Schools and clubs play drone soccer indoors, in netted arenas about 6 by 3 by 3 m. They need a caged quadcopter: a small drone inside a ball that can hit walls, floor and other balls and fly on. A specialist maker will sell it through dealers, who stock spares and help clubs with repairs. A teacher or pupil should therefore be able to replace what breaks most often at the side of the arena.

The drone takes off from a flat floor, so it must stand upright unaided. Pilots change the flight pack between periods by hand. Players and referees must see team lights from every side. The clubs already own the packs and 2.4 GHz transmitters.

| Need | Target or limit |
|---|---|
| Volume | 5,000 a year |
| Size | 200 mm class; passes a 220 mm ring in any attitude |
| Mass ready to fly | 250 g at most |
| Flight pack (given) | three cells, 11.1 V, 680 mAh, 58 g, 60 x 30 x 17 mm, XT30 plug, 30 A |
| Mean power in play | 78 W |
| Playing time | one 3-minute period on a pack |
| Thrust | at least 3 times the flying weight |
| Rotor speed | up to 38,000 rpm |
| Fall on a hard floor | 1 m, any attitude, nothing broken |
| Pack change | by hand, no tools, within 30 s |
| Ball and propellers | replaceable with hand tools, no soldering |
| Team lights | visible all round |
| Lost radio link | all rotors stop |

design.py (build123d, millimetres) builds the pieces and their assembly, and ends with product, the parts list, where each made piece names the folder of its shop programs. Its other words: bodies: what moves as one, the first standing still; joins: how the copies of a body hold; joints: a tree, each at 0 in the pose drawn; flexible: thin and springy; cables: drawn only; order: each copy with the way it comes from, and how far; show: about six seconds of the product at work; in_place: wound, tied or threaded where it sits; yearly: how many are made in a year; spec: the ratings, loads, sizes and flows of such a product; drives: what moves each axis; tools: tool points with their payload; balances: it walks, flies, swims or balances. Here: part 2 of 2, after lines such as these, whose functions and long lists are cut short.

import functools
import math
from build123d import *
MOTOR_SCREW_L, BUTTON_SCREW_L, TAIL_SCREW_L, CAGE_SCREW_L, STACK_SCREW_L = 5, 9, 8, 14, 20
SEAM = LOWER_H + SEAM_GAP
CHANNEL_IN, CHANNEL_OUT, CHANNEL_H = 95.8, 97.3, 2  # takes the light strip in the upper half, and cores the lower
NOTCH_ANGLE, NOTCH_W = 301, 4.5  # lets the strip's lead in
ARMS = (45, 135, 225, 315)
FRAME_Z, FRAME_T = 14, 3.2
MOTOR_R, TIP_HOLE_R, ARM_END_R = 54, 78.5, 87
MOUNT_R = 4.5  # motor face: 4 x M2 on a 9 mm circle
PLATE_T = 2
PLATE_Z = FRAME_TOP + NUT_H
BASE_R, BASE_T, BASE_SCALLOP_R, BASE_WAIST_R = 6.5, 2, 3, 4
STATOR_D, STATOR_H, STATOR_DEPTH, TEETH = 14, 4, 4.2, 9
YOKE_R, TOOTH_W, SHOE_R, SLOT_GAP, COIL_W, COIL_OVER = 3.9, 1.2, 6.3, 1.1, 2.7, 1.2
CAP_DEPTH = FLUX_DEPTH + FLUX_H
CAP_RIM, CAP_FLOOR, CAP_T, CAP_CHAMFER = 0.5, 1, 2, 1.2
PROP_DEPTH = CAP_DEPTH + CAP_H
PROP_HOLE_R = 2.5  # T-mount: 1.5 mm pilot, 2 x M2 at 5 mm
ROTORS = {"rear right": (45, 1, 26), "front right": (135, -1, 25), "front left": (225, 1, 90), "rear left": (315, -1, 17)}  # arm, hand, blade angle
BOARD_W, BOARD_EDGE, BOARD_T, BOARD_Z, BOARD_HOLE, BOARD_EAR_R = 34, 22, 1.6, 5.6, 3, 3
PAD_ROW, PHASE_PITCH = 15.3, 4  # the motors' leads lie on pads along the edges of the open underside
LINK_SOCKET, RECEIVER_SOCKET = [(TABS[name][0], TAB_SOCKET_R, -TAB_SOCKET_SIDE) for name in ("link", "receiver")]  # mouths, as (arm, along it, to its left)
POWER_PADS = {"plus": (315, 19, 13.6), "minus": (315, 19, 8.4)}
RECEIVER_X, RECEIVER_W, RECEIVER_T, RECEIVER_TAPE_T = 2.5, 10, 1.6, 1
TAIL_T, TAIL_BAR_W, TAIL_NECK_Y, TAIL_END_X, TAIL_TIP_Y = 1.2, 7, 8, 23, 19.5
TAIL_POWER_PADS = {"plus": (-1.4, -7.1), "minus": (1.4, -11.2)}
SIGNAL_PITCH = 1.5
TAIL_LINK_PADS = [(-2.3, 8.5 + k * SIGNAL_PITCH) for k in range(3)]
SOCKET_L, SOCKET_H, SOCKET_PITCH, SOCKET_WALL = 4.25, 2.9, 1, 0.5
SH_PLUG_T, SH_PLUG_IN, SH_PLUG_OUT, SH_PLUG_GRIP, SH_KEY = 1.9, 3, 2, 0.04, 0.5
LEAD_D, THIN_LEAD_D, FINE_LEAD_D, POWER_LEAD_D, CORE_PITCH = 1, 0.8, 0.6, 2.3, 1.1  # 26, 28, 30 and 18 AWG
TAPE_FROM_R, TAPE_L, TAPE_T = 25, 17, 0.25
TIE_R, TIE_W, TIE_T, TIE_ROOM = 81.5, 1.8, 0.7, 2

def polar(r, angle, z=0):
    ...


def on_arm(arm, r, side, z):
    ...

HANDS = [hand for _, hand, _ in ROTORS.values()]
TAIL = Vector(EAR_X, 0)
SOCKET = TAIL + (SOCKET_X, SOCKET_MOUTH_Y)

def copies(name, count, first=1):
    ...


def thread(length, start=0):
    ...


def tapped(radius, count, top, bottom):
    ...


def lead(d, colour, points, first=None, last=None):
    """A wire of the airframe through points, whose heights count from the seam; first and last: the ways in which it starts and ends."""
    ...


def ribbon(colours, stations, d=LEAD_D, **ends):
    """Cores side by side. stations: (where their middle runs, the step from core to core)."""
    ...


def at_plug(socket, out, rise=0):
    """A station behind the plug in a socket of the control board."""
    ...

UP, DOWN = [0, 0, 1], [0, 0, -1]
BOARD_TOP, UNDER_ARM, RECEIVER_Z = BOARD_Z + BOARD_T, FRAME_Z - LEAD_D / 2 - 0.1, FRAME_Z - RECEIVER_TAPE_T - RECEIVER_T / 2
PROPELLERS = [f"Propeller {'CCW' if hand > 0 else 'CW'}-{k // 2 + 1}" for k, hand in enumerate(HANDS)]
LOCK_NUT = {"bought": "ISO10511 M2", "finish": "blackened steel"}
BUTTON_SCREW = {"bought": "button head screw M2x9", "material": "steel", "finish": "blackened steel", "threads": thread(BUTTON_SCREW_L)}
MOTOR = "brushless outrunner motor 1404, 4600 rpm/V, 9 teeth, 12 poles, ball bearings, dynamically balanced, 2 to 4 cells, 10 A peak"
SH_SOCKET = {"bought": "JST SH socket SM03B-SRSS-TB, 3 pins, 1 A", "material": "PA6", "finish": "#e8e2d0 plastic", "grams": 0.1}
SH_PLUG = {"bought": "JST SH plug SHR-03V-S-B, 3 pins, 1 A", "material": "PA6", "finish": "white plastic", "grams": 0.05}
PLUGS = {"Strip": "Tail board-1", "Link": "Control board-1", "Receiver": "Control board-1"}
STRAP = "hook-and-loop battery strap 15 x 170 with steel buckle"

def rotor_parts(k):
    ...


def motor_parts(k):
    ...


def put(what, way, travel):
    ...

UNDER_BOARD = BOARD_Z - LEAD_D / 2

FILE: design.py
motor_leads = [wire for arm in ARMS for wire in ribbon(["black"] * 3, [
    (on_arm(arm, r, 0, z), polar(pitch, arm + 90)) for r, z, pitch in (
        (PAD_ROW, UNDER_BOARD, PHASE_PITCH), (BOARD_W / 2, UNDER_BOARD, PHASE_PITCH), (19.4, 5.7, 3.8), (21, 7.3, 3.5), (23, 12, 1.8), (24.7, 13.2, 1.4),
        (TAPE_FROM_R + 3, UNDER_ARM, CORE_PITCH), (TAPE_FROM_R + TAPE_L - 3, UNDER_ARM, CORE_PITCH), (TAPE_FROM_R + TAPE_L, UNDER_ARM - 0.05, CORE_PITCH),
        (MOTOR_R - 5.2, FRAME_Z - STATOR_DEPTH + COIL_OVER + LEAD_D / 2, CORE_PITCH))])]
power_leads = [lead(POWER_LEAD_D, "black", [on_arm(*POWER_PADS[pole], BOARD_TOP + POWER_LEAD_D / 2), *[on_arm(ARMS[3], *point) for point in way],
                                            TAIL + (*TAIL_POWER_PADS[pole], FRAME_Z + POWER_LEAD_D / 2)], polar(1, ARMS[3] - slant)) for pole, slant, way in (
    ("plus", 54, [(21.3, 11.1, 9), (26.3, 7.8, 12.8), (31.4, 7.2, 14.6), (35.8, 9.2, 15.2), (38.4, 13.3, 15.3), (38.1, 20.4, 15.3)]),
    ("minus", 30, [(22, 6.8, 9.1), (27.7, 4.8, 13.4), (32.3, 5, 15.2), (36, 7.1, 16.7), (38.5, 11.3, 17.9), (39.3, 20.3, 17.3)]))]
link_lead = ribbon(("black", "white", "red"), [
    (TAIL + (*TAIL_LINK_PADS[1], FRAME_Z - TAIL_T), (0, SIGNAL_PITCH, 0)), (Vector(42.5, 10, 10.5), (0, SIGNAL_PITCH * 0.9, 0)), (Vector(39.8, 10.2, 9.4), (0, CORE_PITCH, 0)),
    (Vector(34, 11.2, 9.2), (0, SOCKET_PITCH, 0)), (Vector(27.5, 12.2, 8.8), (0, SOCKET_PITCH, 0)), at_plug(LINK_SOCKET, 0)], THIN_LEAD_D, first=DOWN, last=polar(-1, LINK_SOCKET[0]))
strip_lead = ribbon(("white", "black", "red"), [
    *[(SOCKET + (0, -SH_PLUG_OUT - out, FRAME_Z - TAIL_T - SOCKET_H / 2), (SOCKET_PITCH, 0, 0)) for out in (0, 4)],
    *[(on_arm(ARMS[3], r, side, z), polar(SOCKET_PITCH, left)) for r, side, z, left in (
        (49.5, 20, 11.4, 305), (46, 14, 11.8, 285), (42.5, 8.5, 14, 295), (41.5, 4.6, 18.4, 320), (44, 0.5, 19.8, 5), (49, -1.2, 19.6, 40), (60, 0, 19.4, 45), (70, -2.4, 18.8, 35))],
    (on_arm(ARMS[3], TIP_HOLE_R - 2, -4.2, 18), polar(SOCKET_PITCH / 2, ARMS[3] + 90, SOCKET_PITCH * 0.85)), (on_arm(ARMS[3], TIE_R, -4.4, 17.6), (0, 0, SOCKET_PITCH)),
    (polar(87.5, 310.8, 13.5), polar(SOCKET_PITCH, 311)), (polar(89.5, 307.5, 6), polar(SOCKET_PITCH, 350)),
    (polar(91.5, 302.3, 1.6), polar(SOCKET_PITCH, 20)), (polar(CHANNEL_IN, NOTCH_ANGLE, CHANNEL_H / 2), polar(SOCKET_PITCH, NOTCH_ANGLE + 90))], THIN_LEAD_D)
receiver_leads = ribbon(("black", "red", "yellow", "white"), [
    (Vector(0, RECEIVER_W / 2, RECEIVER_Z), (-SOCKET_PITCH, 0, 0)), (on_arm(RECEIVER_SOCKET[0], 11, -7.2, RECEIVER_Z), polar(SOCKET_PITCH, RECEIVER_SOCKET[0] + 78)),
    *[at_plug(RECEIVER_SOCKET, out, rise) for out, rise in ((-4, 4.5), (0, 4.7), (1.8, 4), (2.5, 2.4), (1.9, 0.7), (0, 0))]],
    FINE_LEAD_D, first=(0, 1, 0), last=polar(-1, RECEIVER_SOCKET[0]))

product = {
    "name": "Caged soccer quadcopter drone, 200 mm",
    "yearly": 5000,
    "pieces": {
        "Upper cage": {"folder": "upper_cage", "material": "PC", "finish": "#e0301e plastic"},
        "Lower cage": {"folder": "lower_cage", "material": "PC", "finish": "#e0301e plastic"},
        "Frame": {"folder": "frame", "material": "FR4", "finish": "#26272b plastic"},
        "Battery plate": {"folder": "battery_plate", "material": "phenolic laminate", "finish": "#26272b plastic"},
        "Bracket": {"folder": "bracket", "material": "PA6-GF30", "finish": "#18181a plastic"},
        "Propeller CCW": {"folder": "propeller_ccw", "material": "PC", "finish": "#a4a4b0 plastic"},
        "Propeller CW": {"folder": "propeller_cw", "material": "PC", "finish": "#a4a4b0 plastic"},
        "Control board": {"folder": "control_board", "material": "FR4", "finish": "black plastic"},
        "Tail board": {"folder": "tail_board", "material": "FR4", "finish": "black plastic"},
        "Motor base": {"bought": MOTOR, "material": "aluminium", "finish": "#1c1c20 paint", "grams": 1.1, "threads": tapped(MOUNT_R, 4, 0, -BASE_T)},
        "Stator core": {"bought": MOTOR, "material": "steel", "finish": "#56605a paint", "grams": 2},
        "Stator winding": {"bought": MOTOR, "material": "copper", "finish": "copper", "grams": 1.3},
        "Motor bell": {"bought": MOTOR, "material": "aluminium", "finish": "#1c1c20 paint", "grams": 4.5, "threads": tapped(PROP_HOLE_R, 2, -PROP_DEPTH, -CAP_DEPTH - CAP_FLOOR)},
        "Motor screw, thread lock": {"bought": "button head screw M2x5", "material": "steel", "finish": "blackened steel", "threads": thread(MOTOR_SCREW_L)},
        "Hub screw": {**BUTTON_SCREW, "bought": "button head screw M2x9 with nylon locking patch"},
        "Bracket screw": BUTTON_SCREW,
        "Stack screw": {"bought": "ISO10642 M2x20", "finish": "blackened steel"},
        "Cage screw": {"bought": "ISO7045 M2x14", "finish": "stainless steel"},
        "Tail screw": {"bought": "ISO7045 M2x8", "finish": "stainless steel"},
        "Cage nut": LOCK_NUT,
        "Stack nut": {"bought": "ISO4032 M2", "finish": "blackened steel"},  # a pair clamps the frame on each screw, with thread lock
        "Bracket nut": LOCK_NUT,
        "Board nut": LOCK_NUT,
        "Tail nut": LOCK_NUT,
        "Damper": {"bought": "silicone grommet for flight controllers, M2, 3 mm hole", "material": "silicone", "finish": "#e8701a plastic"},
        "Battery plug": {"bought": "XT30UPB-M battery connector 30 A", "material": "PA6", "finish": "#e6b42c plastic", "grams": 0.9},
        "Capacitor": {"bought": "polymer capacitor 220 uF 25 V, 6.3 x 10.5", "material": "aluminium", "finish": "aluminium", "grams": 0.6},
        "Fuse": {"bought": "surface-mounted fuse 30 A 32 V, 10.1 x 3.1 x 3.1", "material": "FR4", "finish": "white plastic", "grams": 0.3},
        "Strip socket": SH_SOCKET,
        "Strip plug": SH_PLUG,
        "Link socket": SH_SOCKET,
        "Link plug": SH_PLUG,
        "Receiver socket": {**SH_SOCKET, "bought": "JST SH socket SM04B-SRSS-TB, 4 pins, 1 A"},
        "Receiver plug": {**SH_PLUG, "bought": "JST SH plug SHR-04V-S-B, 4 pins, 1 A"},
        "Receiver": {"bought": "2.4 GHz radio receiver module 10 x 10 with sleeved wire aerial, 5 V 0.1 A", "material": "FR4", "finish": "black plastic", "grams": 0.7},
        "Receiver tape": {"bought": "double-sided foam tape 10 x 10 x 1", "material": "foam", "finish": "dark grey plastic"},
        "Light strip": {"bought": "addressable LED strip, 1.8 wide, 48 lights, 5 V 0.6 A", "material": "PET", "finish": "white plastic", "grams": 2, "flexible": True},
        "Battery strap": {"bought": STRAP, "material": "fabric", "finish": "#1c1c20 fabric", "grams": 1.8},
        "Strap buckle": {"bought": STRAP, "material": "steel", "finish": "chrome"},
        "Arm tape": {"bought": "cloth harness tape, 17 wide", "material": "fabric", "finish": "#1c1c20 fabric"},
        "Lead tape": {"bought": "cloth harness tape, 5 wide", "material": "fabric", "finish": "#1c1c20 fabric"},
        "Cable tie": {"bought": "nylon cable tie 1.8 x 60", "material": "PA6", "finish": "black plastic", "flexible": True},
    },
    "bodies": {"airframe": ["Frame-1"], **{f"{name} rotor": rotor_parts(k) for k, name in enumerate(ROTORS, 1)}},
    # The strip and the tapes hold by their own adhesive, and peel off
    "joins": [["Light strip-1", "Upper cage-1", "glue"], ["Receiver tape-1", "Frame-1", "glue"], ["Receiver-1", "Receiver tape-1", "glue"],
              *[[tape, "Frame-1", "glue"] for tape in copies("Arm tape", 4)], ["Lead tape-1", "Arm tape-4", "glue"], ["Cable tie-1", "Frame-1", "tie"],
              ["Battery plug-1", "Tail board-1", "solder"], ["Capacitor-1", "Tail board-1", "solder"], ["Fuse-1", "Tail board-1", "solder"], *[[f"{name} socket-1", board, "solder"] for name, board in PLUGS.items()],
              *[[f"{name} plug-1", f"{name} socket-1", "press"] for name in PLUGS]],  # a plug holds by its friction lock and pulls out by hand
    "joints": [{"name": name, "type": "hinge", "on": "airframe", "moves": f"{name} rotor", "at": list(polar(MOTOR_R, arm, SEAM + FRAME_Z - CAP_DEPTH)), "axis": UP}
               for name, (arm, _, _) in ROTORS.items()],
    # 2.08 mN m an ampere, less the idle current: 5 A lasting, 10 A peak. The propeller takes 4 mN m in hover, and the peak at 34,000 rpm in still air; 38,000 rpm at most
    "drives": [{"joint": name, "by": [f"Stator core-{k}", f"Motor bell-{k}"], "rated": 0.01, "peak": 0.02, "speed": 38000 * 6} for k, name in enumerate(ROTORS, 1)],
    "tools": [{"on": "Battery plate-1", "at": [0, 0, SEAM + PLATE_Z + PLATE_T], "payload_kg": 0.058}],  # the flight pack
    "balances": True,
    "cables": motor_leads + power_leads + link_lead + strip_lead + receiver_leads,
    "order": [{"group": "battery deck", "steps": [
                  {"put": ["Battery plate-1"]}, put(copies("Stack screw", 4), UP, 25), put(copies("Stack nut", 4), DOWN, 22),
                  {"put": ["Battery strap-1", "Strap buckle-1"], "in_place": "threaded"}]},
              {"group": "tail", "steps": [{"put": ["Tail board-1"]}, put("Strip socket-1", DOWN, 8), put("Battery plug-1", UP, 8), put("Capacitor-1", UP, 8), put("Fuse-1", UP, 8)]},
              {"group": "controller", "steps": [{"put": ["Control board-1"]}, put(["Link socket-1", "Receiver socket-1"], UP, 8), put(copies("Damper", 4), UP, 10)]},
              {"group": "airframe", "steps": [
                  {"put": ["Frame-1"]}, *[put(f"Bracket-{k}", list(polar(1, arm)), 14) for k, arm in enumerate(ARMS, 1)],
                  put(copies("Bracket screw", 4), DOWN, 12), put(copies("Bracket nut", 4), UP, 8),
                  *[put(motor_parts(k), DOWN, 15) for k in range(1, 5)], put(copies("Motor screw, thread lock", 16), UP, 10),
                  put("@battery deck", UP, 25), put(copies("Stack nut", 4, 5), DOWN, 16),
                  put("@tail", DOWN, 30), put(copies("Tail screw", 2), UP, 12), put(copies("Tail nut", 2), DOWN, 8),
                  put("Receiver tape-1", DOWN, 15), put("Receiver-1", DOWN, 15), put("@controller", DOWN, 20), put(copies("Board nut", 4), DOWN, 8),
                  put("Link plug-1", list(polar(1, LINK_SOCKET[0])), 5), put("Receiver plug-1", list(polar(1, RECEIVER_SOCKET[0])), 5),
                  # The motors' leads are soldered now, with the frame on its back
                  {"put": copies("Arm tape", 4), "in_place": "wound"}, {"put": ["Lead tape-1"], "in_place": "wound"},
                  put(PROPELLERS, DOWN, 12), put(copies("Hub screw", 8), DOWN, 12)]},
              {"group": "upper half", "steps": [{"put": ["Upper cage-1"]}, put("Light strip-1", DOWN, 10)]},
              {"put": ["Lower cage-1"]}, put("@airframe", UP, 40), put("@upper half", UP, 70), put(copies("Cage nut", 4), UP, 10), put(copies("Cage screw", 4), DOWN, 16),
              put("Strip plug-1", [0, -1, 0], 5), {"put": ["Cable tie-1"], "in_place": "tied"}],
    "show": [{"move": {name: hand * 360 * turns[k] for k, (name, hand) in enumerate(zip(ROTORS, HANDS))}, "seconds": seconds, "steady": True, "light": True}
             for turns, seconds in (((0.5, 0.5, 0.5, 0.5), 1), ((3, 3, 3, 3), 1.5), ((5.5, 4.5, 5.5, 4.5), 1), ((7, 7, 7, 7), 1), ((9.5, 8.5, 8.5, 9.5), 1), ((10, 9, 9, 10), 0.8))],
    "spec": {"grams": 142, "size": [202.4, 202.4, 171.9], "volts": 11.1, "watts": 78, "rpm": 38000},
}
